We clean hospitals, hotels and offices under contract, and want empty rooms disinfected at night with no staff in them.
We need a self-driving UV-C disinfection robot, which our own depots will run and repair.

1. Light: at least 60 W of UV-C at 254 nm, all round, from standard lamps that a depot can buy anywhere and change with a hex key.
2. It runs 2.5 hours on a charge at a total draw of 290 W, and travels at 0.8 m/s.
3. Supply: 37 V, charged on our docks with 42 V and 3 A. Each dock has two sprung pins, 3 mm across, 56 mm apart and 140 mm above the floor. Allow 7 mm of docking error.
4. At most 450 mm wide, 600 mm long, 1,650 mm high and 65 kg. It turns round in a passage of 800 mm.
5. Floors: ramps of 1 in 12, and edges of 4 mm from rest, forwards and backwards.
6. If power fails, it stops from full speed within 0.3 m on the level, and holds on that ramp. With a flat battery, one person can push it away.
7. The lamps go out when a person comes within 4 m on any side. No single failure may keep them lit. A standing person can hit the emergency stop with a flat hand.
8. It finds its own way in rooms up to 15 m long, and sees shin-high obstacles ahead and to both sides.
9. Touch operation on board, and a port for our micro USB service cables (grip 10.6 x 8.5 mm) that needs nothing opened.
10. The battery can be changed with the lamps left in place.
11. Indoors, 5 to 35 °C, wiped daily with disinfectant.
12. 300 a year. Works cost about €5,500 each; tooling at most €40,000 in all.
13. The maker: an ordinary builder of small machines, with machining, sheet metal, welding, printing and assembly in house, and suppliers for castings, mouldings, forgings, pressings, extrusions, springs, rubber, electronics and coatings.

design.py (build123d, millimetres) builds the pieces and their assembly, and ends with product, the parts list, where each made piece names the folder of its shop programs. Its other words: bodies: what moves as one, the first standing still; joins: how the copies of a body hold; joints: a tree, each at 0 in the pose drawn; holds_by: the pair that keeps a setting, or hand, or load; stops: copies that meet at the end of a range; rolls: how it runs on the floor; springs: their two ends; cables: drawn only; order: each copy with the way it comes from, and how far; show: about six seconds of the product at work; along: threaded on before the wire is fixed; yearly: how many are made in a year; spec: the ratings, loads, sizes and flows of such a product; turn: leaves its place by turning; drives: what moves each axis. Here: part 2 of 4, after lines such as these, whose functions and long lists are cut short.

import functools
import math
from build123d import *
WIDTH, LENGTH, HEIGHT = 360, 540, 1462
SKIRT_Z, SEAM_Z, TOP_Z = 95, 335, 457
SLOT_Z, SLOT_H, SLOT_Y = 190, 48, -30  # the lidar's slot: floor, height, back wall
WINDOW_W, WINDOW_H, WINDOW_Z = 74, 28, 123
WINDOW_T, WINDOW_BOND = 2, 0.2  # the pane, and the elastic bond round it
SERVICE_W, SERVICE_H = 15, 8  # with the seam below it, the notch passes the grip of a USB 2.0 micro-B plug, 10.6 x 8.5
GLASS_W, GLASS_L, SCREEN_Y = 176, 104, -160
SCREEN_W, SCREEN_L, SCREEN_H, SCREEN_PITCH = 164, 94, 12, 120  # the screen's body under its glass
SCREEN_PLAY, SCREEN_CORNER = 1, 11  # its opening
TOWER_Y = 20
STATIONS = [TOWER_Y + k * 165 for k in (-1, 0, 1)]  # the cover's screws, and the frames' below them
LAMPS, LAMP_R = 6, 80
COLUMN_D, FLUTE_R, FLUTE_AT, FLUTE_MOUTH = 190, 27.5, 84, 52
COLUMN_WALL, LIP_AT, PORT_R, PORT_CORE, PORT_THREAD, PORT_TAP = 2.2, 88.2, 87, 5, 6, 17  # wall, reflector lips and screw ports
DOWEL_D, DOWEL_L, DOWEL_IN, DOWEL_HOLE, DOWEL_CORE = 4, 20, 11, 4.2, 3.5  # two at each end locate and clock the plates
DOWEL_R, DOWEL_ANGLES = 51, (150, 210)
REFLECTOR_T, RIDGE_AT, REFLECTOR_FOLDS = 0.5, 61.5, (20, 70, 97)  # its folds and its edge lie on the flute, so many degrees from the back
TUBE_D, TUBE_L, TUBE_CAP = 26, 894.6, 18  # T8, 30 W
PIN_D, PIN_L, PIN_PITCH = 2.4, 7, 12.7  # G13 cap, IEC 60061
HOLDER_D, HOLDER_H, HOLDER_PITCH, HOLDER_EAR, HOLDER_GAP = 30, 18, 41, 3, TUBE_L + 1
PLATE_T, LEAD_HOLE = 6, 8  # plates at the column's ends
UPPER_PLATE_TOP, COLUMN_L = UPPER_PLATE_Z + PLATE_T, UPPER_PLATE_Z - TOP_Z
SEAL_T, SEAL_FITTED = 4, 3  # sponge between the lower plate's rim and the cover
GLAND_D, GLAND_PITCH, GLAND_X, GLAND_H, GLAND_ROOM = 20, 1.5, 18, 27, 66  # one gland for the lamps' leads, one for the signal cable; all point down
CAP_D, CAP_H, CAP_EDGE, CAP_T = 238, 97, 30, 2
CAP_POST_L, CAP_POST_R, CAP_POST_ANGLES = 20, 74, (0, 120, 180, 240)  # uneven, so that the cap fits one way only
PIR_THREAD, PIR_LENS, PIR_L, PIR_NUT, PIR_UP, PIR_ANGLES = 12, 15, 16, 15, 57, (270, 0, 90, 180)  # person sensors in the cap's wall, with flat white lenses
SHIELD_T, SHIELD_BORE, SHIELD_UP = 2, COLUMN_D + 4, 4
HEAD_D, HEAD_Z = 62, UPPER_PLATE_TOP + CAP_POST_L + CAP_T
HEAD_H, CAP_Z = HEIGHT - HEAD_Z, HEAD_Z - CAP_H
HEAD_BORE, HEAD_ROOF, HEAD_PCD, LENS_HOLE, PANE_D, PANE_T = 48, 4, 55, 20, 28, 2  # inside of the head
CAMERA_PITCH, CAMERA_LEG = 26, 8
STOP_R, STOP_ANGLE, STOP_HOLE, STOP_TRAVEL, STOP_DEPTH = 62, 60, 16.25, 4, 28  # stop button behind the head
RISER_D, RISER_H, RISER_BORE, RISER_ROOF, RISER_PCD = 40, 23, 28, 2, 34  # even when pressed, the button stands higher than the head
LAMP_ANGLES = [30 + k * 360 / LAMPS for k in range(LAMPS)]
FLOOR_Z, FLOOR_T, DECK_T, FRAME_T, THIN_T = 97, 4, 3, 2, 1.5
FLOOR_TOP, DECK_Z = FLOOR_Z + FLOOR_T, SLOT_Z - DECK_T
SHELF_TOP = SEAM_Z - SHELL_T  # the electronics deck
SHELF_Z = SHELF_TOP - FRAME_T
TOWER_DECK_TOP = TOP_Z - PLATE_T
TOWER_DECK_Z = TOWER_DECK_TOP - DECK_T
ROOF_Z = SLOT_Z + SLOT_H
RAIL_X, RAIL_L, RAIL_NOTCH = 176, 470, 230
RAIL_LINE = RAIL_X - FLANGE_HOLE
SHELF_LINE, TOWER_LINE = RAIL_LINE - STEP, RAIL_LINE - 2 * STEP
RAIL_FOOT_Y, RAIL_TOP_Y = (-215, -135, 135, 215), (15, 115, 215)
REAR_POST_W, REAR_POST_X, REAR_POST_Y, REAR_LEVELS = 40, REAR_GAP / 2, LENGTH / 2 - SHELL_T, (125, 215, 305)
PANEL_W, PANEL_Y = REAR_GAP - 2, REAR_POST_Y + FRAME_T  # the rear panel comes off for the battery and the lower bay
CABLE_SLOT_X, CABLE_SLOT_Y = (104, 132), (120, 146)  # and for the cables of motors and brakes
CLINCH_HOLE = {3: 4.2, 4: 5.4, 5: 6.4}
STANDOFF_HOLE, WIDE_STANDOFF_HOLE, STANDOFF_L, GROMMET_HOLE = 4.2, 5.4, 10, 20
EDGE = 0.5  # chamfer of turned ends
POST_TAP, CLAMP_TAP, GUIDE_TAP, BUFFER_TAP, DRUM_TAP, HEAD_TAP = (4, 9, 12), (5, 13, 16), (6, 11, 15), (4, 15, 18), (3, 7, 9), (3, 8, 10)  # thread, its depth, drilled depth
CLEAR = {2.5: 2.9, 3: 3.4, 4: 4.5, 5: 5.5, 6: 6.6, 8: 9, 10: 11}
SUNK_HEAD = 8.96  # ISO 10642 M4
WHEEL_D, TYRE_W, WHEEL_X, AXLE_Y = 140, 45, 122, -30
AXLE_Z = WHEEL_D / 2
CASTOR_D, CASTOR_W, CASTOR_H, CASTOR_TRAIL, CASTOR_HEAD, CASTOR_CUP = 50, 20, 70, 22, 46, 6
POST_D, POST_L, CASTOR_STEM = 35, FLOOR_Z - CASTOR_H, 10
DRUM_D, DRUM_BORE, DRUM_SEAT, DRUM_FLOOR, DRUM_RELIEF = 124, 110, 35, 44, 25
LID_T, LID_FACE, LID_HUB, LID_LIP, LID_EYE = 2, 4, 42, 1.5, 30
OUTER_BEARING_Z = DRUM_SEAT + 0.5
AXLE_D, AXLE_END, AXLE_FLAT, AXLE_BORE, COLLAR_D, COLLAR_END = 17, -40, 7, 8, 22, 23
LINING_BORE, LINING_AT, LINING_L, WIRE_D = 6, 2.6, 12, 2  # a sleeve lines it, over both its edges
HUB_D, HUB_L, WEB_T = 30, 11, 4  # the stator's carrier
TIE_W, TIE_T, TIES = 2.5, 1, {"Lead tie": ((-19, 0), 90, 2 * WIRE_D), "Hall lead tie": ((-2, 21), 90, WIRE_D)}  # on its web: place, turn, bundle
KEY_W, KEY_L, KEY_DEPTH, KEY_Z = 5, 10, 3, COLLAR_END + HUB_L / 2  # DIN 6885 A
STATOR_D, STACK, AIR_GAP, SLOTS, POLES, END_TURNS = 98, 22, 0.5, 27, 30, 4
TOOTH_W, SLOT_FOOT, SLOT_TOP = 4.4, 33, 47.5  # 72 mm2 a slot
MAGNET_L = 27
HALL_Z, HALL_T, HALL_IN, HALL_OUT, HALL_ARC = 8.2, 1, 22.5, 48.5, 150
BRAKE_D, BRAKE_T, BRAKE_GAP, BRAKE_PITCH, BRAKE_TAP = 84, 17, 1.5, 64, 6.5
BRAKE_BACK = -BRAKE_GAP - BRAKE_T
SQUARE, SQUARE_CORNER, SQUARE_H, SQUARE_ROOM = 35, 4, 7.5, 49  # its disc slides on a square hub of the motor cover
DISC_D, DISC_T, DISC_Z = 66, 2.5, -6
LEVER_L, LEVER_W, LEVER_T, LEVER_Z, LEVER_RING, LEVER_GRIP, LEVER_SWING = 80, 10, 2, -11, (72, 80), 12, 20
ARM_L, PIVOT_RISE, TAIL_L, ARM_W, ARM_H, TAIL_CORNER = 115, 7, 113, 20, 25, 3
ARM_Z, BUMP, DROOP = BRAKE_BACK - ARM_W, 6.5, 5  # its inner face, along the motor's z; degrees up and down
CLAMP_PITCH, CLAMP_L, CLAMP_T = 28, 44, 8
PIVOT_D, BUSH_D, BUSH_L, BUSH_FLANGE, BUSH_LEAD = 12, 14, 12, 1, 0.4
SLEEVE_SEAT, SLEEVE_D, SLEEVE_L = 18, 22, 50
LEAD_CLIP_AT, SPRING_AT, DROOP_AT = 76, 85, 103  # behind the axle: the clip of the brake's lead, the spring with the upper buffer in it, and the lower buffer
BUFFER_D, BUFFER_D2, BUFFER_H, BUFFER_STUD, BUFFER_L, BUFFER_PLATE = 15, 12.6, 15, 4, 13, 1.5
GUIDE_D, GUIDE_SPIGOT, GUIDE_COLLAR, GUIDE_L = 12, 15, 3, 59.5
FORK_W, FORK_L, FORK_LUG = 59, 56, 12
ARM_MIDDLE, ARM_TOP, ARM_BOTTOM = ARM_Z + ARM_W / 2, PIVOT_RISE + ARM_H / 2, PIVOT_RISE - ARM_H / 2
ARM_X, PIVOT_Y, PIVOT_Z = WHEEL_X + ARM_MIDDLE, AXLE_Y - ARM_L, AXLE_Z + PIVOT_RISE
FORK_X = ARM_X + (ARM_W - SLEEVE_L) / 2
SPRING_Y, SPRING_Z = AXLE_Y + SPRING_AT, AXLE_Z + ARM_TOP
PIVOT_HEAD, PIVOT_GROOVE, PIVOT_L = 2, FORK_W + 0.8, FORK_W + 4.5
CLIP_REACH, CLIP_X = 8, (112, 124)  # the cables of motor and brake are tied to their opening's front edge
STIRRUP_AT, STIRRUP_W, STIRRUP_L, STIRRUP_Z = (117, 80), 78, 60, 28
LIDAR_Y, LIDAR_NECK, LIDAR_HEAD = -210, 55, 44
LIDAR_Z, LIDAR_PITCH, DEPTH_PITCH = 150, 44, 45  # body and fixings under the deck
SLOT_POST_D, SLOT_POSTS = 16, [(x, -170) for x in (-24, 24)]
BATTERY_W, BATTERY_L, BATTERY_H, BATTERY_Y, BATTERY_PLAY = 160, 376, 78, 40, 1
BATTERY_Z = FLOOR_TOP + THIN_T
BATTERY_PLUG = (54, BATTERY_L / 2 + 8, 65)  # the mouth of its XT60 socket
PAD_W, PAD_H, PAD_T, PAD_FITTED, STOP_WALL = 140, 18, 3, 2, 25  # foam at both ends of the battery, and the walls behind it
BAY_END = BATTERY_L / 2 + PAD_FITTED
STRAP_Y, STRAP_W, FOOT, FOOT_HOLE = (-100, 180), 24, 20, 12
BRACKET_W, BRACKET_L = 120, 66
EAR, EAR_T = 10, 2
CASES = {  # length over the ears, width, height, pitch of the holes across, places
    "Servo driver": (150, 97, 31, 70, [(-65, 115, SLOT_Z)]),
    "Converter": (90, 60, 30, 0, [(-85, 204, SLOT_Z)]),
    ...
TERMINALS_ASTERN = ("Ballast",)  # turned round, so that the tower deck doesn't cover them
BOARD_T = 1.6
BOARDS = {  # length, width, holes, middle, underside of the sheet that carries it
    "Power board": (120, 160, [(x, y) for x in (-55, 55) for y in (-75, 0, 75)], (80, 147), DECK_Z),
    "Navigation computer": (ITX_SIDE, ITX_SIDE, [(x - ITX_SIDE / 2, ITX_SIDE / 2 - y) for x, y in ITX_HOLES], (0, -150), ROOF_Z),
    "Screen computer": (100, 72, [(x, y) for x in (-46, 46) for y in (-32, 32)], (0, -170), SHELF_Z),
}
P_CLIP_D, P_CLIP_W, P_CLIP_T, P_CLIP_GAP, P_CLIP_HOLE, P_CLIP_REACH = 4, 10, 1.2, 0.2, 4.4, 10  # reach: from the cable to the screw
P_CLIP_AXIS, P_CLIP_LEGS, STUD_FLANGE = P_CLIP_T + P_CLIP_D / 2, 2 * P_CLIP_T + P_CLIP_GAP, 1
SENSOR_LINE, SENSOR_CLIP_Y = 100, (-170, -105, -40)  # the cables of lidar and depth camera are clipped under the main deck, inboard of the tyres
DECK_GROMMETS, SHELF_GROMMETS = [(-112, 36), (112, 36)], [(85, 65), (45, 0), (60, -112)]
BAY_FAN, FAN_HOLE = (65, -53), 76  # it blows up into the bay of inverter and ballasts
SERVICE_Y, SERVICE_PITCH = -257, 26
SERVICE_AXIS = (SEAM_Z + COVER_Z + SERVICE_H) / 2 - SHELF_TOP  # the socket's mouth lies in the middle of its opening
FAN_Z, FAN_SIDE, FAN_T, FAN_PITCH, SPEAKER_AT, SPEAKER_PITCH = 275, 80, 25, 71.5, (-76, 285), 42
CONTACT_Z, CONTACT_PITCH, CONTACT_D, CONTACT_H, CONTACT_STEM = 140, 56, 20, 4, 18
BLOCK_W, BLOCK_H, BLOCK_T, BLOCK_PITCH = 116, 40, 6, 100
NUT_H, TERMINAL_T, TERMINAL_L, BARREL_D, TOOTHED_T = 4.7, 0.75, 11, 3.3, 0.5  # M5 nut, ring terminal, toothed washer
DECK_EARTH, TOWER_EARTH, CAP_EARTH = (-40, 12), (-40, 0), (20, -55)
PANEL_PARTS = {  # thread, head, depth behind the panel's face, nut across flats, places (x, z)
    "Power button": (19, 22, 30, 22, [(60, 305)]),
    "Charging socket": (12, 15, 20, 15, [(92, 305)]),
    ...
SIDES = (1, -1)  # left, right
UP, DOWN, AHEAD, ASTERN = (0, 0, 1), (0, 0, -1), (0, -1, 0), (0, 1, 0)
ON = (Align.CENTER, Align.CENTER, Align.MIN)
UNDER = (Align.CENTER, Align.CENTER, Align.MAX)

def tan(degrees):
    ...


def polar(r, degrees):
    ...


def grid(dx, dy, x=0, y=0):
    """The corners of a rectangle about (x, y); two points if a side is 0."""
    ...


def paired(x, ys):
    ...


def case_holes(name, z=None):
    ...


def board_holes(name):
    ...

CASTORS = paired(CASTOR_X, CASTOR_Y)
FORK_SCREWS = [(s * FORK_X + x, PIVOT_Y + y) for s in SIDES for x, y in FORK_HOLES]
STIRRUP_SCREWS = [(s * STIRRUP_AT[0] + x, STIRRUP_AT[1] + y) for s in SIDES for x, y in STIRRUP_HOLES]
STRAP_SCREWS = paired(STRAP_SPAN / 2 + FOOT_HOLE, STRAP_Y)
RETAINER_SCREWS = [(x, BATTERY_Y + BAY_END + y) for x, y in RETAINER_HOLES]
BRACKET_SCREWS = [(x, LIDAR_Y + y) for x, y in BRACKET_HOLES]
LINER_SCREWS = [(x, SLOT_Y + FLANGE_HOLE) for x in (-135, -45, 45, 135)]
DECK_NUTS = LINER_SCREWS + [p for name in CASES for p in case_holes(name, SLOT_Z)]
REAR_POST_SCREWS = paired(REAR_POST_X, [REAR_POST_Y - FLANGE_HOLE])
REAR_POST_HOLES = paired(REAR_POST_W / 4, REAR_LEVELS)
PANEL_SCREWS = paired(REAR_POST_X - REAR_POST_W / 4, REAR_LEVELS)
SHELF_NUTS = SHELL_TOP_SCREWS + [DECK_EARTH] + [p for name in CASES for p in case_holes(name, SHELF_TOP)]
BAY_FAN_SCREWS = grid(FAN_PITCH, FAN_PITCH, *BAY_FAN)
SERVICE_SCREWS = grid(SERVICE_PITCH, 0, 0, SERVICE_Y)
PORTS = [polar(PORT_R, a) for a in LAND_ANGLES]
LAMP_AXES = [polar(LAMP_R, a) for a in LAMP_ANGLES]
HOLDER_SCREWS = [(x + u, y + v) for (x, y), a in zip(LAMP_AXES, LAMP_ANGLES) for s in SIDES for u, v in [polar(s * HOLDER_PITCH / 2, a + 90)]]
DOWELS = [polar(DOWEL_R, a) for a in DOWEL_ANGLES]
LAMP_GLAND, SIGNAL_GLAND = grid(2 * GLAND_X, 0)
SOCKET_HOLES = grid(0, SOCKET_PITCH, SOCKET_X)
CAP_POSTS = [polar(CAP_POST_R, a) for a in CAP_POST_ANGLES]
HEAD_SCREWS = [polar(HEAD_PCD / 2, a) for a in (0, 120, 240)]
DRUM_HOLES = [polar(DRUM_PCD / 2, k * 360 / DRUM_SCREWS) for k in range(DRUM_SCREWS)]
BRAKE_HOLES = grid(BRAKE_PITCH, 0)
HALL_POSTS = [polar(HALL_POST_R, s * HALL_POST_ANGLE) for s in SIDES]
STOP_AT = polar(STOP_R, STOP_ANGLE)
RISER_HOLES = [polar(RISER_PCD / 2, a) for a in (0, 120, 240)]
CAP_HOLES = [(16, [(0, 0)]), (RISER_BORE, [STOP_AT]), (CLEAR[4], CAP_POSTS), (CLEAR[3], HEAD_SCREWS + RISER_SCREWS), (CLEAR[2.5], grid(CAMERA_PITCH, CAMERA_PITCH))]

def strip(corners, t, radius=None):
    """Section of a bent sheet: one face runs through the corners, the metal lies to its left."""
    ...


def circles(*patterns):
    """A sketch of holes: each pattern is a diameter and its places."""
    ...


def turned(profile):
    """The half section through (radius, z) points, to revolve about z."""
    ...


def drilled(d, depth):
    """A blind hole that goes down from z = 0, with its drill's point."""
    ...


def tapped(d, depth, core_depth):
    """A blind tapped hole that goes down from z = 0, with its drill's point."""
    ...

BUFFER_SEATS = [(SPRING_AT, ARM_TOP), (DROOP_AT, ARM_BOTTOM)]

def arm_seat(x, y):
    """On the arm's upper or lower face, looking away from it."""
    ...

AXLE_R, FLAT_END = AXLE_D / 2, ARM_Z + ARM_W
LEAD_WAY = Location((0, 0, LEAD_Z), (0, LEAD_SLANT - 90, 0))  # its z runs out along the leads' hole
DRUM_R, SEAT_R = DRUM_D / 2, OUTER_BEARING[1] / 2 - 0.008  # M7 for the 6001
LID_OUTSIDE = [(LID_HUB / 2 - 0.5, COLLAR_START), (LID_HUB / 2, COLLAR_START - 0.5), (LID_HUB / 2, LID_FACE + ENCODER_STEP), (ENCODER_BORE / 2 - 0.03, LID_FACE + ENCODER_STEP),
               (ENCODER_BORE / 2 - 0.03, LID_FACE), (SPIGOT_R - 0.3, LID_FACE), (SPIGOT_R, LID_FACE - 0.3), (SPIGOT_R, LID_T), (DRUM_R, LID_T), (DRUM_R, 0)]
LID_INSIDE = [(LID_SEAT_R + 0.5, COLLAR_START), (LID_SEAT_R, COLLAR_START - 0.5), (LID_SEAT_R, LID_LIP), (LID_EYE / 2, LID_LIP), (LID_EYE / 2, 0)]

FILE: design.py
def make_motor_cover():
    with BuildPart() as cover:
        revolve(turned(LID_OUTSIDE + LID_INSIDE[::-1]), Axis.Z)
        with BuildSketch():  # hub for the brake's disc
            RectangleRounded(SQUARE, SQUARE, SQUARE_CORNER)
            Circle(LID_EYE / 2, mode=Mode.SUBTRACT)
        extrude(amount=-SQUARE_H)
        chamfer(cover.faces().sort_by(Axis.Z)[0].outer_wire().edges(), EDGE)
        extrude(circles((CLEAR[3], DRUM_HOLES)), LID_T, UP, mode=Mode.SUBTRACT)
    return cover.part


def make_hall_board():
    with BuildPart() as board:
        with BuildSketch():
            Circle(HALL_OUT)
            Circle(HALL_IN, mode=Mode.SUBTRACT)
            Polygon((0, 0), polar(2 * HALL_OUT, -HALL_ARC / 2), (2 * HALL_OUT, 0), polar(2 * HALL_OUT, HALL_ARC / 2), align=None, mode=Mode.INTERSECT)
            add(circles((2.7, HALL_POSTS)), mode=Mode.SUBTRACT)
        extrude(amount=HALL_T)
    return board.part


def make_power_board():
    length, width, holes, *_ = BOARDS["Power board"]
    with BuildPart() as board:
        with BuildSketch():
            RectangleRounded(length, width, 3)
            add(circles((3.2, holes)), mode=Mode.SUBTRACT)
        extrude(amount=BOARD_T)
    return board.part


# ---------------------------------------------------------------- tower

def column_section():
    with BuildSketch() as flute:
        with Locations((FLUTE_AT, 0)):
            Circle(FLUTE_R)
        with Locations((LIP_AT, 0)):  # two lips keep the reflector in
            Rectangle(FLUTE_R, 2 * FLUTE_R, align=(Align.MIN, Align.CENTER), mode=Mode.SUBTRACT)
            Rectangle(FLUTE_R, FLUTE_MOUTH, align=(Align.MIN, Align.CENTER))
    with BuildSketch() as hollow:
        Circle(COLUMN_D / 2 - COLUMN_WALL)
        with PolarLocations(FLUTE_AT, LAMPS, LAMP_ANGLES[0]):
            Circle(FLUTE_R + COLUMN_WALL, mode=Mode.SUBTRACT)
        with PolarLocations(PORT_R, LAMPS):
            Circle(PORT_CORE / 2 + 2.5, mode=Mode.SUBTRACT)
        with PolarLocations(COLUMN_D / 2 - 4, LAMPS):
            Rectangle(8, 5, mode=Mode.SUBTRACT)
        with PolarLocations(PORT_R, LAMPS):  # open screw ports
            Circle(PORT_CORE / 2)
            Rectangle(8, PORT_CORE / 2, align=(Align.MAX, Align.CENTER))
        with Locations(*[Location((*at, 0), (0, 0, a)) for at, a in zip(DOWELS, DOWEL_ANGLES)]):  # open ports for the dowels
            Circle(DOWEL_CORE / 2 + 2.5, mode=Mode.SUBTRACT)
            Circle(DOWEL_CORE / 2)
            Rectangle(8, DOWEL_CORE / 2, align=(Align.MAX, Align.CENTER))
    with BuildSketch() as section:
        Circle(COLUMN_D / 2)
        with PolarLocations(0, LAMPS, LAMP_ANGLES[0]):
            add(flute.sketch, mode=Mode.SUBTRACT)
        add(hollow.sketch, mode=Mode.SUBTRACT)
    return section.sketch


def make_column():
    with BuildPart() as column:
        extrude(column_section(), COLUMN_L, UP)
        for z, way, turn in ((0, UP, 180), (COLUMN_L, DOWN, 0)):
            extrude(Pos(0, 0, z) * circles((PORT_THREAD, PORTS)), PORT_TAP, way, mode=Mode.SUBTRACT)
            with Locations(*[Location((x, y, z), (turn, 0, 0)) for x, y in DOWELS]):
                add(drilled(DOWEL_D, DOWEL_IN), mode=Mode.SUBTRACT)
    return column.part


REFLECTOR_L = COLUMN_L - 0.8
REFLECTOR_CORNERS = [*[polar(FLUTE_R, 180 - a) for a in REFLECTOR_FOLDS[::-1]], (RIDGE_AT - FLUTE_AT, 0), *[polar(FLUTE_R, 180 + a) for a in REFLECTOR_FOLDS]]


def make_reflector():
    """A mirror trough that opens toward +x. Its ridge and its flat facets throw the light past the tube, not back into it."""
    with BuildPart() as reflector:
        extrude(strip(REFLECTOR_CORNERS, REFLECTOR_T, 2 * REFLECTOR_T), REFLECTOR_L, UP)
    return reflector.part


def make_lamp_plate():
    with BuildPart() as plate:
        with BuildSketch():
            Circle(COLUMN_D / 2)
            add(circles((GLAND_D, [LAMP_GLAND, SIGNAL_GLAND]), (CLEAR[6], PORTS), (LEAD_HOLE, LAMP_AXES), (DOWEL_HOLE, DOWELS),
                        (3, HOLDER_SCREWS + SOCKET_HOLES), (4, [TOWER_EARTH, *CAP_POSTS])), mode=Mode.SUBTRACT)
        extrude(amount=PLATE_T)
    return plate.part


def make_shield():  # closes the cap from below, and centres it on the column
    with BuildPart() as shield:
        with BuildSketch():
            Circle(CAP_D / 2 - CAP_T)
            Circle(SHIELD_BORE / 2, mode=Mode.SUBTRACT)
        extrude(amount=SHIELD_T)
    return shield.part


PIR_HOLE = PIR_THREAD + 0.2


def pir_seats(r):
    """In the cap's wall, looking outward."""
    return [Plane((*polar(r, a), PIR_UP), UP, (*polar(1, a), 0)).location for a in PIR_ANGLES]


def make_cap():
    with BuildPart() as cap:
        with BuildSketch(Plane.XZ) as wall:
            for inset, mode in ((0, Mode.ADD), (CAP_T, Mode.SUBTRACT)):
                RectangleRounded(CAP_D - 2 * inset, 2 * (CAP_H - inset), CAP_EDGE - inset, mode=mode)
            Rectangle(CAP_D, CAP_D, align=Align.MIN, mode=Mode.INTERSECT)
        revolve(axis=Axis.Z)
        extrude(circles(*CAP_HOLES), CAP_H, UP, mode=Mode.SUBTRACT)
        with Locations(*pir_seats(CAP_D / 2)):
            Cylinder(PIR_HOLE / 2, 4 * CAP_T, mode=Mode.SUBTRACT)
    return cap.part


RISER_OUTSIDE = [(RISER_D / 2 - 1, RISER_H), (RISER_D / 2, RISER_H - 1), (RISER_D / 2, 0)]
RISER_INSIDE = [(RISER_BORE / 2, 0), (RISER_BORE / 2, RISER_H - RISER_ROOF), (STOP_HOLE / 2, RISER_H - RISER_ROOF), (STOP_HOLE / 2, RISER_H)]


def make_stop_riser():
    with BuildPart() as riser:
        revolve(turned(RISER_OUTSIDE + RISER_INSIDE), Axis.Z)
        with Locations(*[Location((x, y, 0), (180, 0, 0)) for x, y in RISER_HOLES]):
            add(tapped(*HEAD_TAP), mode=Mode.SUBTRACT)
    return riser.part


HEAD_OUTSIDE = [(HEAD_D / 2 - 1, HEAD_H), (HEAD_D / 2, HEAD_H - 1), (HEAD_D / 2, 0)]
HEAD_INSIDE = [(HEAD_BORE / 2, 0), (HEAD_BORE / 2, HEAD_H - HEAD_ROOF), (LENS_HOLE / 2, HEAD_H - HEAD_ROOF)]
HEAD_RECESS = [(PANE_D / 2 + 0.1, HEAD_H), (PANE_D / 2 + 0.1, HEAD_H - PANE_T), (LENS_HOLE / 2, HEAD_H - PANE_T)]


def make_head():
    with BuildPart() as head:
        revolve(turned(HEAD_OUTSIDE + HEAD_INSIDE + HEAD_RECESS[::-1]), Axis.Z)
        with Locations(*[Location((x, y, 0), (180, 0, 0)) for x, y in HEAD_SCREWS]):
            add(tapped(*HEAD_TAP), mode=Mode.SUBTRACT)
    return head.part


def make_head_window():
    with BuildPart() as window:
        Cylinder(PANE_D / 2, PANE_T, align=ON)
    return window.part


# ---------------------------------------------------------------- bought parts

def make_ring(bore, outside, height):
    """Washers, spacers and the rings of bearings."""
    with BuildPart() as ring:
        Cylinder(outside / 2, height, align=ON)
        Hole(bore / 2)
    return ring.part


@functools.cache
def make_screw(d, length, cap=False):
    """ISO 7380, or ISO 4762 with cap."""
    head, high, key = ({5: (8.5, 5, 4), 6: (10, 6, 5)} if cap else {2.5: (4.7, 1.4, 1.5), 3: (5.7, 1.65, 2), 4: (7.6, 2.2, 2.5), 5: (9.5, 2.75, 3), 6: (10.5, 3.3, 4), 10: (17.5, 5.5, 6)})[d]
    crown = [(head / 2, 0.9 * high), (0.45 * head, high)] if cap else [(head / 2, 0.15 * high), (0.42 * head, 0.55 * high), (0.22 * head, high)]
    with BuildPart() as screw:
        revolve(turned([(0, -length), (0.4 * d, -length), (d / 2, 0.1 * d - length), (d / 2, 0), (head / 2, 0), *crown, (0, high)]), Axis.Z)
        with BuildSketch(Plane.XY.offset(high)):
            RegularPolygon(key / 2, 6, major_radius=False)
        extrude(amount=-0.6 * high, mode=Mode.SUBTRACT)
    return screw.part


def make_sunk_screw():
    """ISO 10642 M4 x 8."""
    with BuildPart() as screw:
        revolve(turned([(0, -8), (1.6, -8), (2, -7.6), (2, 2 - SUNK_HEAD / 2), (SUNK_HEAD / 2, 0), (0, 0)]), Axis.Z)
        with BuildSketch():
            RegularPolygon(1.25, 6, major_radius=False)
        extrude(amount=-1.8, mode=Mode.SUBTRACT)
    return screw.part


def make_nut(d, flats, height):
    with BuildPart() as nut:
        with BuildSketch():
            RegularPolygon(flats / 2, 6, major_radius=False)
            Circle(d / 2, mode=Mode.SUBTRACT)
        extrude(amount=height)
    return nut.part


def make_clinch_nut(d):
    body, high = {3: (6.3, 1.5), 4: (7.9, 2), 5: (8.7, 2)}[d]
    with BuildPart() as nut:
        revolve(turned([(d / 2, -0.9), (CLINCH_HOLE[d] / 2, -0.9), (CLINCH_HOLE[d] / 2, 0), (body / 2, 0), (body / 2, high), (d / 2, high)]), Axis.Z)
    return nut.part


def make_weld_stud():
    with BuildPart() as stud:
        revolve(turned([(0, 0), (2.75, 0), (2.75, STUD_FLANGE), (2, STUD_FLANGE), (2, 9.6), (1.6, 10), (0, 10)]), Axis.Z)
    return stud.part


def make_ring_terminal(d):
    """The wire leaves along +x."""
    with BuildPart() as ring:
        with BuildSketch():
            Circle(4)
            Rectangle(7, 4, align=(Align.MIN, Align.CENTER))
            Circle(d / 2 + 0.15, mode=Mode.SUBTRACT)
        extrude(amount=TERMINAL_T)
        with BuildSketch(Plane.YZ.offset(TERMINAL_L)), Locations((0, BARREL_D / 2 + 0.1)):
            Circle(BARREL_D / 2)
            Circle(BARREL_D / 2 - 0.6, mode=Mode.SUBTRACT)
        extrude(amount=-4.8)
    return ring.part


def make_sleeve(bore, hole, length):
    """A rubber sleeve with a collar, a little larger than its hole."""
    with BuildPart() as sleeve:
        revolve(turned([(bore / 2, -length), (hole / 2 + 0.1, -length), (hole / 2 + 0.1, 0), (hole / 2 + 0.5, 0), (hole / 2 + 0.5, 0.8), (bore / 2, 0.8)]), Axis.Z)
    return sleeve.part


def make_cable_clip():
    """Its jaws grip the floor plate's edge, and its tie goes round the cable."""
    with BuildPart() as clip:
        with Locations((0, -3.5, FLOOR_T / 2)):
            Box(10, CLIP_REACH + 3.5, FLOOR_T + 3, align=(Align.CENTER, Align.MAX, Align.CENTER))
        with Locations((0, -CLIP_REACH, FLOOR_T / 2)):
            Box(10, CLIP_REACH, FLOOR_T - 0.2, align=(Align.CENTER, Align.MAX, Align.CENTER), mode=Mode.SUBTRACT)
        Cylinder(4.2, FLOOR_T, align=ON)
        Cylinder(3, FLOOR_T, align=ON, mode=Mode.SUBTRACT)
    return clip.part


def make_p_clip():
    """It lies on z = 0; the cable runs along y above x = 0, and the screw stands at +x."""
    with BuildPart() as clip:
        with BuildSketch(Plane.XZ):
            Rectangle(P_CLIP_REACH + P_CLIP_W / 2, P_CLIP_LEGS, align=Align.MIN)
            with Locations((0, P_CLIP_AXIS)):
                Circle(P_CLIP_AXIS)
                Circle(P_CLIP_D / 2, mode=Mode.SUBTRACT)
            with Locations((0, P_CLIP_T)):
                Rectangle(2 * P_CLIP_REACH, P_CLIP_GAP, align=Align.MIN, mode=Mode.SUBTRACT)
        extrude(amount=P_CLIP_W / 2, both=True)
        fillet(clip.edges().filter_by(Axis.Z).group_by(Axis.X)[-1], 0.4 * P_CLIP_W)
        extrude(circles((P_CLIP_HOLE, [(P_CLIP_REACH, 0)])), P_CLIP_LEGS, UP, mode=Mode.SUBTRACT)
    return clip.part


def make_tie(name):
    """Drawn tight round the leads, which run along y under z = 0, and through the stator's web; its tail is cut off."""
    bundle = TIES[name][2]
    with BuildPart() as tie:
        with BuildSketch(Plane.XZ), Locations((0, (WEB_T - bundle) / 2)):
            RectangleRounded(bundle + 2 * TIE_T, WEB_T + bundle + 2 * TIE_T, TIE_T)
            Rectangle(bundle, WEB_T + bundle, mode=Mode.SUBTRACT)
        extrude(amount=TIE_W / 2, both=True)
        with Locations((0, 0, WEB_T + TIE_T / 2)):
            Box(4.5, 4.5, 3.5, align=ON)
    return tie.part


def make_lock_nut():
    """ISO 10511 M4."""
    with BuildPart() as nut:
        add(make_nut(4, 7, 3.2))
        add(make_ring(4, 6.4, 5))
    return nut.part


def make_brake_body():
    """Magnet, springs, armature and plate as one. Its bore centres it on the axle; the lever points along +x, and the lead leaves along -x."""
    r, eye, pocket, floor = BRAKE_D / 2, SQUARE_ROOM / 2, DISC_D / 2 + 1, -SQUARE_H - 1
    low, high = DISC_Z - 0.1, DISC_Z + DISC_T + 0.1
    with BuildPart() as body:
        revolve(turned([(AXLE_R, BRAKE_BACK), (r - EDGE, BRAKE_BACK), (r, BRAKE_BACK + EDGE), (r, -BRAKE_GAP), (eye, -BRAKE_GAP), (eye, high), (pocket, high), (pocket, low), (eye, low),
                        (eye, floor), (AXLE_R + EDGE, floor), (AXLE_R, floor - EDGE)]), Axis.Z)
        with BuildSketch(Plane.XY.offset(LEVER_Z - 0.1)):  # the ends of the window stop the lever
            with PolarLocations(r, 5, -LEVER_SWING, 2 * LEVER_SWING, endpoint=True):
                Rectangle(LEVER_W, LEVER_W)
            Circle(LEVER_RING[1] / 2 + 0.1)
            Circle(LEVER_RING[0] / 2 - 0.1, mode=Mode.SUBTRACT)
        extrude(amount=LEVER_T + 0.2, mode=Mode.SUBTRACT)
        extrude(Pos(0, 0, BRAKE_BACK) * circles((4, BRAKE_HOLES)), BRAKE_TAP, UP, mode=Mode.SUBTRACT)
    return body.part


def make_brake_disc():
    with BuildPart() as disc:
        with BuildSketch(Plane.XY.offset(DISC_Z)):
            Circle(DISC_D / 2)
            RectangleRounded(SQUARE + 0.1, SQUARE + 0.1, SQUARE_CORNER + 0.05, mode=Mode.SUBTRACT)
        extrude(amount=DISC_T)
    return disc.part


def make_brake_lever():
    """Its cam ring lifts the armature, and stays where it is put."""
    with BuildPart() as lever:
        with BuildSketch(Plane.XY.offset(LEVER_Z)):
            Circle(LEVER_RING[1] / 2)
            Rectangle(LEVER_L - LEVER_W, LEVER_W, align=(Align.MIN, Align.CENTER))
            Circle(LEVER_RING[0] / 2, mode=Mode.SUBTRACT)
        extrude(amount=LEVER_T)
        with BuildSketch(Plane.XY.offset(LEVER_Z + LEVER_T / 2)), Locations((LEVER_L - LEVER_GRIP / 2, 0)):
            RectangleRounded(LEVER_GRIP, LEVER_W, 2)
        extrude(amount=LEVER_GRIP / 2, both=True)
    return lever.part


def make_buffer_stud():
    with BuildPart() as stud:
        with Locations((0, 0, BUFFER_L / 2)):
            Cylinder(BUFFER_STUD / 2, BUFFER_L)
        chamfer(stud.edges().group_by(Axis.Z)[-1], BUFFER_STUD * 0.1)
        with Locations((0, 0, -BUFFER_PLATE / 2)):
            Cylinder(BUFFER_D / 2 - 1, BUFFER_PLATE)
    return stud.part


def make_buffer_foot():
    with BuildPart() as foot:
        with Locations((0, 0, -BUFFER_H / 2)):
            Cone(BUFFER_D2 / 2, BUFFER_D / 2, BUFFER_H)
        fillet(foot.edges().group_by(Axis.Z)[0], 0.06 * BUFFER_D)
        with Locations((0, 0, -BUFFER_PLATE / 2)):
            Cylinder(BUFFER_D / 2 - 1, BUFFER_PLATE, mode=Mode.SUBTRACT)  # rubber reaches round the plate's edge
    return foot.part


def make_dowel():
    with BuildPart() as dowel:
        with Locations((0, 0, -DOWEL_IN)):
            Cylinder(DOWEL_D / 2, DOWEL_L, align=ON)
        chamfer(dowel.edges().filter_by(GeomType.CIRCLE), 0.6)
    return dowel.part


def make_cap_post():
    with BuildPart() as post:
        with BuildSketch():
            RegularPolygon(3.5, 6, major_radius=False, rotation=30)
        extrude(amount=CAP_POST_L)
        with Locations((0, 0, CAP_POST_L)):
            Cylinder(2, 8, align=UNDER, mode=Mode.SUBTRACT)
        revolve(turned([(0, -8), (1.6, -8), (2, -7.6), (2, -1), (1.55, -1), (1.55, 0), (0, 0)]), Axis.Z)
    return post.part


def make_gland(bore):
    """Body, seal and dome nut as one; the thread points to -z."""
    with BuildPart() as gland:
        revolve(turned([(0, -8), (GLAND_D / 2 - 0.7, -8), (GLAND_D / 2, -7.3), (GLAND_D / 2, 0), (12, 0), (12, 20), (10.5, 24.5), (7.5, GLAND_H), (0, GLAND_H)]), Axis.Z)
        with BuildSketch(Plane.XY.offset(1), Plane.XY.offset(9)):
            RegularPolygon(12.5, 6, major_radius=False, rotation=30)
        extrude(amount=6)
        Hole(bore / 2)
    return gland.part


def make_tower_socket(width, length, height, pitch):
    with BuildPart() as socket:
        with BuildSketch():
            SlotCenterToCenter(pitch, 8, rotation=90)
            add(circles((CLEAR[3], grid(0, pitch))), mode=Mode.SUBTRACT)
        extrude(amount=EAR_T)
        Box(width, length, height, align=ON)
    return socket.part


def make_column_seal():
    with BuildPart() as seal:
        add(make_ring(COLUMN_D, COLUMN_D + 2 * SEAL_T, PLATE_T))
        chamfer(seal.edges().group_by(Axis.Z)[-1].sort_by(SortBy.RADIUS)[-1], SEAL_T - SEAL_FITTED)
    return seal.part


def make_person_sensor():
    """It looks along +z."""
    with BuildPart() as sensor:
        revolve(turned([(0, -PIR_L), (PIR_THREAD / 2, -PIR_L), (PIR_THREAD / 2, 0), (PIR_LENS / 2, 0), (PIR_LENS / 2 - 1, 1), (0, 1)]), Axis.Z)
    return sensor.part


def make_e_clip():
    with BuildPart() as clip:
        with BuildSketch():
            Circle(9.25)
            Circle(4.5, mode=Mode.SUBTRACT)
            Polygon((0, -3), (10, -5.5), (10, 5.5), (0, 3), align=None, mode=Mode.SUBTRACT)
        extrude(amount=1.1)
    return clip.part


def make_bush():
    with BuildPart() as bush:
        low = BUSH_FLANGE - BUSH_L
        revolve(turned([(PIVOT_D / 2, low), (BUSH_D / 2 - 0.3, low), (BUSH_D / 2 + 0.02, low + 0.8), (BUSH_D / 2 + 0.02, 0), (10, 0), (10, BUSH_FLANGE), (PIVOT_D / 2, BUSH_FLANGE)]), Axis.Z)
    return bush.part


def make_bushing(panel):
    r = GROMMET_HOLE / 2 - 0.05
    with BuildPart() as bushing:
        revolve(turned([(r - 1, 1.5), (r + 2, 1.5), (r + 2, 0), (r, 0), (r, -panel - 0.1), (r + 0.5, -panel - 0.1), (r - 0.4, -panel - 3), (r - 1, -panel - 3)]), Axis.Z)
        with PolarLocations(r, 4, 45):
            Box(4, 1.5, panel + 3, align=UNDER, mode=Mode.SUBTRACT)
    return bushing.part


def make_key():
    with BuildPart() as key:
        with BuildSketch():
            SlotOverall(KEY_L, KEY_W)
        extrude(amount=KEY_W)
        chamfer(key.edges().group_by(Axis.Z)[0] + key.edges().group_by(Axis.Z)[-1], 0.3)
    return key.part


STACK_Z, YOKE_R = DRUM_SEAT - STACK, 30


def slots():
    with BuildSketch() as sketch:
        with PolarLocations(0, SLOTS):  # they widen outward, between teeth of even width
            Polygon(*[(r, s * (r * tan(180 / SLOTS) - TOOTH_W / 2)) for r, s in ((SLOT_FOOT, -1), (SLOT_TOP, -1), (SLOT_TOP, 1), (SLOT_FOOT, 1))], align=None)
    return sketch.sketch


def make_stator_core():
    """Laminations on a pressed carrier, with two posts for the Hall board and slots for the leads' ties."""
    with BuildPart() as core:
        with BuildSketch(Plane.XY.offset(STACK_Z)):
            Circle(STATOR_D / 2)
            Circle(YOKE_R, mode=Mode.SUBTRACT)
            add(slots(), mode=Mode.SUBTRACT)
            with PolarLocations(STATOR_D / 2 - 1, SLOTS):
                Rectangle(5, 1.6, mode=Mode.SUBTRACT)
        extrude(amount=STACK)
        with Locations((0, 0, COLLAR_END)):
            Cylinder(HUB_D / 2, HUB_L, align=ON)
            Cylinder(YOKE_R, WEB_T, align=ON)
        extrude(Pos(0, 0, HALL_Z) * circles((6, HALL_POSTS)), COLLAR_END + WEB_T - HALL_Z, UP)
        extrude(Pos(0, 0, HALL_Z) * circles((2.5, HALL_POSTS)), 7, UP, mode=Mode.SUBTRACT)
        with BuildSketch():
            Circle(AXLE_R)
            Rectangle(AXLE_R + 2.3, KEY_W, align=(Align.MIN, Align.CENTER))
            with PolarLocations(22.5, 3, 215, 90):
                Circle(5)
            for at, turn, bundle in TIES.values():
                with Locations(Location(at, turn)), GridLocations(bundle + TIE_T + 0.4, 0, 2, 1):
                    Rectangle(TIE_T + 0.4, TIE_W + 0.4)
        extrude(amount=DRUM_SEAT, mode=Mode.SUBTRACT)
    return core.part


def make_stator_winding():
    with BuildPart() as winding:
        with Locations((0, 0, STACK_Z - END_TURNS), (0, 0, DRUM_SEAT)):
            add(make_ring(2 * SLOT_FOOT - 1, 2 * SLOT_TOP + 1, END_TURNS))
        fillet(winding.edges().group_by(Axis.Z)[0] + winding.edges().group_by(Axis.Z)[-1], 3)
        extrude(Pos(0, 0, STACK_Z) * slots(), STACK, UP)
    return winding.part


def make_magnet_ring():
    with BuildPart() as ring:
        with BuildSketch(Plane.XY.offset(DRUM_SEAT - MAGNET_L)):
            Circle(DRUM_BORE / 2 - 0.03)
            Circle(STATOR_D / 2 + AIR_GAP, mode=Mode.SUBTRACT)
            with PolarLocations(STATOR_D / 2 + AIR_GAP, POLES):
                Rectangle(5, 1, mode=Mode.SUBTRACT)
        extrude(amount=MAGNET_L)
    return ring.part


def make_tyre():
    with BuildPart() as tyre:
        with Locations((0, 0, LID_T)):
            Cylinder(WHEEL_D / 2, TYRE_W, align=ON)
        fillet(tyre.edges().filter_by(GeomType.CIRCLE), 5)
        Hole(DRUM_R - 1.5)  # stretched over the drum
    return tyre.part


def make_castor_head():
    with BuildPart() as head:
        Cylinder(CASTOR_HEAD / 2, CASTOR_CUP, align=UNDER)
        fillet(head.edges().sort_by(Axis.Z)[-1], 3)
        Cylinder(CASTOR_STEM / 2, 15, align=ON)
        Cylinder(6, CASTOR_CUP + 3.4, align=UNDER)
        with Locations((0, 0, -CASTOR_CUP - 3.4)):  # the king pin's riveted end
            Cylinder(8.5, 2, align=UNDER)
    return head.part


CASTOR_AXLE = (CASTOR_TRAIL, 0, CASTOR_D / 2 - CASTOR_H)


def make_castor_fork():
    top, inside = -CASTOR_CUP - 0.2, CASTOR_W + 4
    with BuildPart() as fork:
        with BuildSketch(Plane.XZ):
            with Locations((2, top - 4)):
                Rectangle(CASTOR_HEAD - 4, 8)
            with Locations(CASTOR_AXLE[::2]):
                Circle(10)
            make_hull()
        extrude(amount=inside / 2 + 2, both=True)
        with Locations((0, 0, top)):
            Cylinder(CASTOR_HEAD / 2, 3, align=UNDER)
        with Locations((0, 0, top - 3)):
            Box(2 * CASTOR_H, inside, CASTOR_H, align=UNDER, mode=Mode.SUBTRACT)
        with BuildSketch(Plane.XZ):  # the pedal, released
            Polygon((15, -16), (36, -16), (48, -28), (55, -28), (55, -16), (40, -8), (15, -8), align=None)
        extrude(amount=inside / 2, both=True)
        with Locations(Location(CASTOR_AXLE, (90, 0, 0))):
            Cylinder(5, inside + 9)
            Cylinder(5, inside, mode=Mode.SUBTRACT)
            Cylinder(3, inside)
        Cylinder(6.1, 2 * CASTOR_CUP + 8, mode=Mode.SUBTRACT)
    return fork.part


def make_castor_wheel():
    with BuildPart() as wheel:
        with Locations(Location(CASTOR_AXLE, (90, 0, 0))):
            Cylinder(CASTOR_D / 2, CASTOR_W)
            fillet(wheel.edges().filter_by(GeomType.CIRCLE), 4)
            Cylinder(18, CASTOR_W, mode=Mode.SUBTRACT)
            Cylinder(18, CASTOR_W - 6)
            Cylinder(7, CASTOR_W + 3.6)
            Cylinder(3.1, 2 * CASTOR_W, mode=Mode.SUBTRACT)
    return wheel.part


def make_tube():
    with BuildPart() as tube:
        with Locations((0, 0, TUBE_CAP)):
            Cylinder(TUBE_D / 2, TUBE_L - 2 * TUBE_CAP, align=ON)
        with Locations((0, 0, TUBE_CAP + 1)):
            Cylinder(TUBE_D / 2 - 1, TUBE_L - 2 * TUBE_CAP - 2, align=ON, mode=Mode.SUBTRACT)
    return tube.part


def make_tube_cap():
    with BuildPart() as cap:
        Cylinder(TUBE_D / 2, TUBE_CAP, align=ON)
        chamfer(cap.edges().sort_by(Axis.Z)[0], 1)
        extrude(circles((PIN_D, grid(0, PIN_PITCH))), PIN_L, DOWN)
    return cap.part


def make_lampholder():
    """G13: the pins come in from +x and are turned a quarter in the ring."""
    with BuildPart() as holder:
        Cylinder(HOLDER_D / 2, HOLDER_H, align=ON)
        with BuildSketch():
            SlotCenterToCenter(HOLDER_PITCH, 8, rotation=90)
            add(circles((CLEAR[3], grid(0, HOLDER_PITCH))), mode=Mode.SUBTRACT)
        extrude(amount=HOLDER_EAR)
        with BuildSketch(Plane.XY.offset(HOLDER_H)):
            Circle((PIN_PITCH + PIN_D) / 2)
            Circle((PIN_PITCH - PIN_D) / 2, mode=Mode.SUBTRACT)
            with Locations(*[polar((PIN_PITCH + PIN_D) / 2 + 0.4, 90 * s + a) for s in SIDES for a in (-10, 10)]):  # humps of the spring contacts
                Circle(0.8, mode=Mode.SUBTRACT)
            with Locations((-PIN_PITCH / 2, 0)):
                Rectangle(HOLDER_D, PIN_D + 0.4, align=(Align.MIN, Align.CENTER))
        extrude(amount=-PIN_L - 1, mode=Mode.SUBTRACT)
    return holder.part


def make_case(name):
    """A unit with two screwing ears; a terminal strip lies on a step along its front."""
    length, width, height, across, _ = CASES[name]
    with BuildPart() as case:
        with BuildSketch():
            RectangleRounded(length, width, 3)
            add(circles((CLEAR[4], grid(length - EAR, across))), mode=Mode.SUBTRACT)
        extrude(amount=EAR_T)
        Box(length - 2 * EAR, width, height, align=ON)
        fillet(case.edges().group_by(Axis.Z)[-1].filter_by(Axis.X), 2)
        with Locations((0, -width / 2, height / 2)):
            Box(length - 2 * EAR - 8, 24, height, align=ON, mode=Mode.SUBTRACT)
        if height >= 30:  # cooling fins
            with Locations((0, 8, height)), GridLocations(8, 0, (length - 3 * EAR) // 8, 1):
                Box(5, width - 22, 6, align=UNDER, mode=Mode.SUBTRACT)
    return case.part


def make_computer(name, hole, sink, ports):
    length, width, holes, *_ = BOARDS[name]
    with BuildPart() as computer:
        with BuildSketch():
            Rectangle(length, width)
            add(circles((hole, holes)), mode=Mode.SUBTRACT)
        extrude(amount=BOARD_T)
        with Locations((0, -8, BOARD_T)):
            Box(sink, sink, sink / 3, align=ON)
        with Locations((0, -8, BOARD_T + 3)), GridLocations(7, 0, sink // 7 - 1, 1):
            Box(4.5, sink, sink, align=ON, mode=Mode.SUBTRACT)
        with Locations((0, width / 2, BOARD_T)), GridLocations(18, 0, ports, 1):  # sockets, facing astern
            Box(15, 16, 14, align=(Align.CENTER, Align.MAX, Align.MIN))
    return computer.part

def make_battery():
    with BuildPart() as battery:
        Box(BATTERY_W, BATTERY_L, BATTERY_H, align=ON)
        fillet(battery.edges(), 3)
        with Locations(BATTERY_PLUG):
            Box(16, 10, 8, align=(Align.CENTER, Align.MAX, Align.CENTER))
    return battery.part


def make_lidar():
    with BuildPart() as lidar:
        with BuildSketch():
            RectangleRounded(60, 60, 6)
        extrude(amount=DECK_Z - LIDAR_Z - 3)
        Cylinder(LIDAR_NECK / 2, SLOT_Z - LIDAR_Z + 6, align=ON)
        Cylinder(LIDAR_HEAD / 2, ROOF_Z - LIDAR_Z - 4, align=ON)
        fillet(lidar.edges().sort_by(Axis.Z)[-1], 3)
        extrude(circles((3, grid(LIDAR_PITCH, LIDAR_PITCH))), 8, UP, mode=Mode.SUBTRACT)
    return lidar.part


def make_depth_camera():
    with BuildPart() as camera:
        with BuildSketch():
            SlotOverall(90, 25)
        extrude(amount=23)
        extrude(Pos(0, 0, 23) * circles((9, grid(50, 0)), (7, [(0, 0)])), 1, DOWN, mode=Mode.SUBTRACT)  # lenses and projector
        extrude(circles((3, grid(DEPTH_PITCH, 0))), 8, UP, mode=Mode.SUBTRACT)
    return camera.part


def make_camera():
    with BuildPart() as camera:
        legs = grid(CAMERA_PITCH, CAMERA_PITCH)
        extrude(circles((5, legs)), CAMERA_LEG, UP)
        with Locations((0, 0, CAMERA_LEG)):
            Box(32, 32, BOARD_T, align=ON)
            Box(17, 17, 12, align=ON)
            Cylinder(7, HEAD_H - HEAD_ROOF - CAMERA_LEG - 1, align=ON)
        extrude(circles((2.5, legs)), 6, UP, mode=Mode.SUBTRACT)
    return camera.part


def make_screen():
    with BuildPart() as screen:
        with BuildSketch():
            RectangleRounded(GLASS_W, GLASS_L, 3)
        extrude(amount=1.1)
        with BuildSketch():
            RectangleRounded(SCREEN_W, SCREEN_L, SCREEN_CORNER - SCREEN_PLAY)
        extrude(amount=-SCREEN_H)
        extrude(Pos(0, 0, -SCREEN_H) * circles((3, grid(SCREEN_PITCH, 0))), 7.5, UP, mode=Mode.SUBTRACT)
    return screen.part


def make_service_socket():
    with BuildPart() as socket:
        with BuildSketch():
            SlotCenterToCenter(SERVICE_PITCH, 8)
            add(circles((CLEAR[3], grid(SERVICE_PITCH, 0))), mode=Mode.SUBTRACT)
        extrude(amount=3)
        Box(SERVICE_W + 2, 20, 2 * SERVICE_AXIS, align=ON)
        with Locations((0, -10, SERVICE_AXIS)):
            Box(7.5, 10, 2.5, mode=Mode.SUBTRACT)
    return socket.part


def make_fan_frame():
    with BuildPart() as frame:
        with BuildSketch():
            RectangleRounded(FAN_SIDE, FAN_SIDE, 3.5)
            Circle(38.2, mode=Mode.SUBTRACT)
        extrude(amount=FAN_T)
        Cylinder(17.5, 3, align=ON)
        Box(78, 4, 3, align=ON)
        Box(4, 78, 3, align=ON)
        extrude(circles((4, grid(FAN_PITCH, FAN_PITCH))), FAN_T, UP, mode=Mode.SUBTRACT)
    return frame.part


def make_fan_rotor():
    with BuildPart() as rotor:
        with Locations((0, 0, 13.5)):
            with PolarLocations(26, 7):
                Box(19, 20, 1.2, rotation=(40, 0, 0))
            Cylinder(17.5, 21)
    return rotor.part


def make_speaker():
    with BuildPart() as speaker:
        with BuildSketch():
            RectangleRounded(52, 52, 5)
        extrude(amount=8)
        Cylinder(18, 26, align=ON)
        Cone(21, 8, 6, align=ON, mode=Mode.SUBTRACT)
        extrude(circles((3, grid(SPEAKER_PITCH, SPEAKER_PITCH))), 8, UP, mode=Mode.SUBTRACT)
    return speaker.part


def make_panel_part(name):
    thread, head, depth, *_ = PANEL_PARTS[name]
    with BuildPart() as part:
        revolve(turned([(0, -depth), (thread / 2 - 1, -depth), (thread / 2 - 1, -14), (thread / 2, -14), (thread / 2, 0), (head / 2, 0), (head / 2 - 1, 2),
                        (thread / 3, 2), (thread / 3, 1.5), (0, 1.5)]), Axis.Z)
    return part.part


def make_panel_nut(name):
    thread, _, _, flats, _ = PANEL_PARTS[name]
    return make_nut(thread, flats, 3)


def make_stop_body():
    with BuildPart() as body:
        revolve(turned([(0, -9.5), (8, -9.5), (8, 0), (10, 0), (10, 4), (9, 5), (6.7, 5), (6.7, 0), (0, 0)]), Axis.Z)
    return body.part


def make_stop_head():
    with BuildPart() as head:
        with Locations((0, 0, 13)):
            Cylinder(15, 14, align=ON)
        fillet(head.edges().sort_by(Axis.Z)[-1], 7)
        with Locations((0, 0, STOP_TRAVEL)):
            Cylinder(6.55, 12, align=ON)
    return head.part


def make_stop_contacts():
    with BuildPart() as contacts:
        with BuildSketch(Plane.XY.offset(-STOP_DEPTH)):
            RectangleRounded(20, 20, 2)
        extrude(amount=18.5)
        with Locations((0, 0, -STOP_DEPTH)), GridLocations(8.8, 13.3, 2, 2):
            Box(2.8, 0.5, 6, align=UNDER)
    return contacts.part


# ---------------------------------------------------------------- where each copy stands

def facing(point, way, x=None):
    return Plane(point, x_dir=x, z_dir=way).location


def seats(points, z, way=UP):
    return [facing((x, y, z), way, (1, 0, 0)) for x, y in points]


def on_panel(points, depth=0, way=ASTERN):
    return [facing((x, PANEL_Y - depth, z), way, (1, 0, 0)) for x, z in points]


def within(frames, *places):
    return [frame * place for frame in frames for place in places]


def standoff_top(name):
    return BOARDS[name][4] + STANDOFF_L


FLIP, HALF_TURN = Rot(180, 0, 0), Rot(0, 0, 180)
TOWER = [Pos(0, TOWER_Y, 0)]
MOTORS = [facing((s * WHEEL_X, AXLE_Y, AXLE_Z), (s, 0, 0), DOWN) for s in SIDES]
BRAKES = [facing((s * WHEEL_X, AXLE_Y, AXLE_Z), (s, 0, 0), AHEAD) for s in SIDES]
ARMS = [facing((s * ARM_X, AXLE_Y, AXLE_Z), (1, 0, 0), ASTERN) for s in SIDES]
PIVOTS = [facing((s * (ARM_X + ARM_W / 2), PIVOT_Y, PIVOT_Z), (s, 0, 0), UP) for s in SIDES]
BUFFERS = within(ARMS, *[arm_seat(*place) * FLIP for place in BUFFER_SEATS])
HANDS = [Location(), HALF_TURN]
CASTOR_FRAMES = [Location((x, y, CASTOR_H), (0, 0, -90)) for x, y in CASTORS]
LAMP_FRAMES = within(TOWER, *[Rot(0, 0, a) * Pos(LAMP_R, 0, 0) for a in LAMP_ANGLES])
SPRINGS = paired(ARM_X, [SPRING_Y])
STOP = within(TOWER, Pos(*STOP_AT, HEAD_Z + RISER_H))
TUBE_Z = TOP_Z + HOLDER_H
PIN_SEAT = -(SLEEVE_L + FORK_W) / 2
CLIP_Y = CABLE_SLOT_Y[0] + CLIP_REACH
LEAD_CLIPS = [facing((s * (ARM_X + P_CLIP_REACH), AXLE_Y + LEAD_CLIP_AT, AXLE_Z + ARM_BOTTOM), DOWN, (-s, 0, 0)) for s in SIDES]
SENSOR_CLIPS = [facing((x, y, DECK_Z - STUD_FLANGE), DOWN, (x, 0, 0)) for x, y in paired(SENSOR_LINE, SENSOR_CLIP_Y)]
CAP = within(TOWER, Pos(0, 0, CAP_Z))
CONTACTS = grid(CONTACT_PITCH, 0, 0, CONTACT_Z)
EARTHS = [facing((*DECK_EARTH, SHELF_TOP), UP, AHEAD), *within(TOWER, facing((*TOWER_EARTH, TOWER_DECK_Z), DOWN, ASTERN), facing((*TOWER_EARTH, UPPER_PLATE_TOP), UP, (1, 1, 0)))]
STUD = within(TOWER, facing((*CAP_EARTH, HEAD_Z - CAP_T), DOWN, (-1, 0, 0)))
FANS = on_panel([(0, FAN_Z)], FRAME_T, AHEAD) + seats([BAY_FAN], SHELF_TOP + FAN_T, DOWN)  # the air leaves a fan past its struts

PLACES = {
    "Floor plate": [Pos(0, 0, FLOOR_Z)],
    "Castor post": seats(CASTORS, CASTOR_H),
    "Castor washer": seats(CASTORS, FLOOR_TOP),
    "Castor screw": seats(CASTORS, FLOOR_TOP + 2),
    "Castor head": CASTOR_FRAMES,
    "Castor fork": CASTOR_FRAMES,
    "Castor wheel": CASTOR_FRAMES,
    "Pivot fork": seats(paired(FORK_X, [PIVOT_Y]), PIVOT_Z),
    "Fork screw": seats(FORK_SCREWS, FLOOR_Z - DECK_T, DOWN),
    "Stirrup": seats(paired(STIRRUP_AT[0], STIRRUP_AT[1:]), FLOOR_Z, DOWN),
    "Stirrup screw": seats(STIRRUP_SCREWS, FLOOR_Z - FRAME_T, DOWN),
    "Cable clip": seats([(s * x, CLIP_Y) for s in SIDES for x in CLIP_X], FLOOR_Z),
    "Swing arm": ARMS,
    "Pivot sleeve": PIVOTS,
    "Pivot pin": within(PIVOTS, Pos(0, 0, PIN_SEAT) * FLIP),
    "Pivot clip": within(PIVOTS, Pos(0, 0, PIN_SEAT + PIVOT_GROOVE + 0.02)),
    "Pivot bush": within(PIVOTS, Location(), Pos(0, 0, -SLEEVE_L) * FLIP),
    "Axle clamp": within(MOTORS, facing((AXLE_FLAT, 0, ARM_MIDDLE), (1, 0, 0), UP)),
    "Clamp screw": within(MOTORS, *[facing((AXLE_FLAT + CLAMP_T, s * CLAMP_PITCH / 2, ARM_MIDDLE), (1, 0, 0)) for s in SIDES]),
    **{name: MOTORS for name in ("Axle", "Stator core", "Stator winding", "Drum", "Rotor magnet ring", "Tyre", "Motor cover")},
    "Stator key": within(MOTORS, facing((AXLE_R - KEY_DEPTH, 0, KEY_Z), (1, 0, 0), UP)),
    "Hall board": within(MOTORS, Pos(0, 0, HALL_Z) * FLIP),
    "Hall board screw": within(MOTORS, *seats(HALL_POSTS, HALL_Z - HALL_T, DOWN)),
    "Encoder ring": within(MOTORS, Pos(0, 0, LID_FACE)),
    **{f"Cover bearing {ring}": within(MOTORS, Pos(0, 0, LID_LIP)) for ring in ("inner ring", "outer ring")},
    **{f"Drum bearing {ring}": within(MOTORS, Pos(0, 0, OUTER_BEARING_Z)) for ring in ("inner ring", "outer ring")},
    "Lead sleeve": within(MOTORS, LEAD_WAY * Pos(0, 0, LINING_AT)),
    **{name: within(MOTORS, Location((*at, COLLAR_END), (0, 0, turn))) for name, (at, turn, _) in TIES.items()},
    "Axle grommet": within(MOTORS, Pos(0, 0, AXLE_END) * FLIP),
    "Motor cover screw": within(MOTORS, *seats(DRUM_HOLES, 0, DOWN)),
    **{f"Brake {part}": BRAKES for part in ("body", "disc", "lever")},
    "Brake screw": within(BRAKES, *seats(BRAKE_HOLES, ARM_Z, DOWN)),
    "Lead clip": LEAD_CLIPS,
    "Lead clip screw": within(LEAD_CLIPS, Pos(P_CLIP_REACH, 0, P_CLIP_LEGS)),
    "Spring": seats(SPRINGS, SPRING_Z),
    "Spring guide": seats(SPRINGS, DECK_Z - GUIDE_L),
    "Guide screw": seats(SPRINGS, SLOT_Z),
    "Buffer": BUFFERS,
    "Buffer stud": BUFFERS,
    "Side rail": within(HANDS, Pos(RAIL_X, 0, FLOOR_TOP)),
    "Rail nut": [p for s in SIDES for p in seats([(s * RAIL_LINE, y) for y in RAIL_FOOT_Y], FLOOR_TOP + FRAME_T) + seats([(s * RAIL_LINE, y) for y in RAIL_TOP_Y], DECK_Z - FRAME_T, DOWN)],
    "Rail screw": seats(paired(RAIL_LINE, RAIL_FOOT_Y), FLOOR_Z, DOWN),
    "Battery tray": [Pos(0, BATTERY_Y, FLOOR_TOP)],
    "Battery pad": [facing((0, BATTERY_Y - s * BAY_END, FLOOR_TOP + STOP_WALL - 1 - PAD_H / 2), (0, s, 0), (1, 0, 0)) for s in SIDES],
    "Battery retainer": [Pos(0, BATTERY_Y + BAY_END, FLOOR_TOP)],
    "Retainer screw": seats(RETAINER_SCREWS, FLOOR_TOP + THIN_T),
    "Battery": [Pos(0, BATTERY_Y, BATTERY_Z)],
    "Battery strap": [Pos(0, y, FLOOR_TOP + THIN_T) for y in STRAP_Y],
    "Strap screw": seats(STRAP_SCREWS, FLOOR_TOP + 2 * THIN_T),
    "Sensor bracket": [Pos(0, LIDAR_Y, FLOOR_TOP)],
    "Bracket screw": seats(BRACKET_SCREWS, FLOOR_TOP + THIN_T),
    "Lidar": [Pos(0, LIDAR_Y, LIDAR_Z)],
    "Lidar screw": seats(grid(LIDAR_PITCH, LIDAR_PITCH, 0, LIDAR_Y), LIDAR_Z - THIN_T, DOWN),
    "Depth camera": [facing((0, LIDAR_Y - BRACKET_L / 2, WINDOW_Z), AHEAD, (1, 0, 0))],
    "Depth camera screw": [facing((x, LIDAR_Y - BRACKET_L / 2 + THIN_T, WINDOW_Z), ASTERN) for x, _ in grid(DEPTH_PITCH, 0)],
    "Main deck": [Pos(0, 0, DECK_Z)],
    "Deck grommet": seats(DECK_GROMMETS, SLOT_Z),
    "Deck nut": seats(DECK_NUTS, DECK_Z, DOWN),
    "Clip stud": within(SENSOR_CLIPS, Pos(P_CLIP_REACH, 0, -STUD_FLANGE)),
    "Sensor cable clip": SENSOR_CLIPS,
    "Clip nut": within(SENSOR_CLIPS, Pos(P_CLIP_REACH, 0, P_CLIP_LEGS)),
    "Slot post": seats(SLOT_POSTS, SLOT_Z),
    "Post screw": seats(SLOT_POSTS, DECK_Z, DOWN) + seats(SLOT_POSTS, ROOF_Z + THIN_T),
    "Slot liner": [Pos(0, 0, SLOT_Z)],
    "Liner screw": seats(LINER_SCREWS, SLOT_Z + THIN_T),
    "Left frame": [Pos(RAIL_LINE, 0, SLOT_Z)],
    "Right frame": [Pos(-RAIL_LINE, 0, SLOT_Z)],
    "Frame nut": seats(paired(SHELF_LINE, STATIONS), SHELF_Z - FRAME_T, DOWN) + seats(paired(TOWER_LINE, STATIONS), TOWER_DECK_Z - FRAME_T, DOWN),
    "Frame screw": seats(paired(RAIL_LINE, RAIL_TOP_Y), SLOT_Z + FRAME_T) + seats(paired(SHELF_LINE, STATIONS), SHELF_TOP + FRAME_T) + seats(paired(TOWER_LINE, STATIONS), TOWER_DECK_TOP),
    "Electronics deck": [Pos(0, 0, SHELF_Z)],
    "Shelf grommet": seats(SHELF_GROMMETS, SHELF_TOP),
    "Shelf nut": seats(SHELF_NUTS, SHELF_Z, DOWN),
    "Socket nut": seats(SERVICE_SCREWS, SHELF_Z, DOWN),
    "Upper frame": [Pos(s * SHELF_LINE, TOWER_Y, SHELF_TOP) * hand for s, hand in zip(SIDES, HANDS)],
    **{name: [Pos(*place) * HANDS[name in TERMINALS_ASTERN] for place in CASES[name][4]] for name in CASES},
    "Unit screw": [p for z in (SLOT_Z, SHELF_TOP) for name in CASES for p in seats(case_holes(name, z), z + EAR_T)],
    **{name: [Pos(*BOARDS[name][3], standoff_top(name))] for name in BOARDS},
    "Standoff": [p for name in ("Power board", "Screen computer") for p in seats(board_holes(name), BOARDS[name][4])],
    "Computer standoff": seats(board_holes("Navigation computer"), ROOF_Z),
    "Board screw": [p for name in BOARDS for p in seats(board_holes(name), standoff_top(name) + BOARD_T)],
    "Service socket": [Pos(0, SERVICE_Y, SHELF_TOP)],
    "Socket screw": seats(SERVICE_SCREWS, SHELF_TOP + 3),
    "Rear post": seats(paired(REAR_POST_X, [REAR_POST_Y]), FLOOR_TOP),
    "Rear post nut": [p for x, y in REAR_POST_SCREWS for p in on_panel([(x + u, z) for u, z in REAR_POST_HOLES], 2 * FRAME_T, AHEAD)
                      + seats([(x, y)], FLOOR_TOP + FRAME_T) + seats([(x, y)], SHELF_Z - FRAME_T, DOWN)],
    "Rear post screw": seats(REAR_POST_SCREWS, FLOOR_Z, DOWN) + seats(REAR_POST_SCREWS, SHELF_TOP),
    "Rear panel": on_panel([(0, 0)], 0, AHEAD),
    "Panel screw": on_panel(PANEL_SCREWS),
    "Contact block": on_panel([(0, CONTACT_Z)], FRAME_T + BLOCK_T),
    "Charging contact": on_panel(CONTACTS, FRAME_T),
    "Contact nut": on_panel(CONTACTS, FRAME_T + BLOCK_T, AHEAD) + on_panel(CONTACTS, FRAME_T + BLOCK_T + NUT_H + TERMINAL_T, AHEAD),
    "Contact terminal": within(on_panel(CONTACTS, FRAME_T + BLOCK_T + NUT_H, AHEAD), Rot(0, 0, 90)),
    "Block screw": on_panel(grid(BLOCK_PITCH, 0, 0, CONTACT_Z)),
    "Fan frame": FANS,
    "Fan rotor": FANS,
    "Fan screw": on_panel(grid(FAN_PITCH, FAN_PITCH, 0, FAN_Z)) + seats(BAY_FAN_SCREWS, SHELF_Z, DOWN),
    "Speaker": on_panel([SPEAKER_AT], FRAME_T, AHEAD),
    "Speaker screw": on_panel(grid(SPEAKER_PITCH, SPEAKER_PITCH, *SPEAKER_AT)),
    **{name: on_panel(PANEL_PARTS[name][4]) for name in PANEL_PARTS},
    **{f"{name} nut": on_panel(PANEL_PARTS[name][4], FRAME_T, AHEAD) for name in PANEL_PARTS},
    "Shell": [Pos(0, 0, SKIRT_Z)],
    "Camera window": [facing((0, WINDOW_T - LENGTH / 2, WINDOW_Z), AHEAD, (1, 0, 0))],
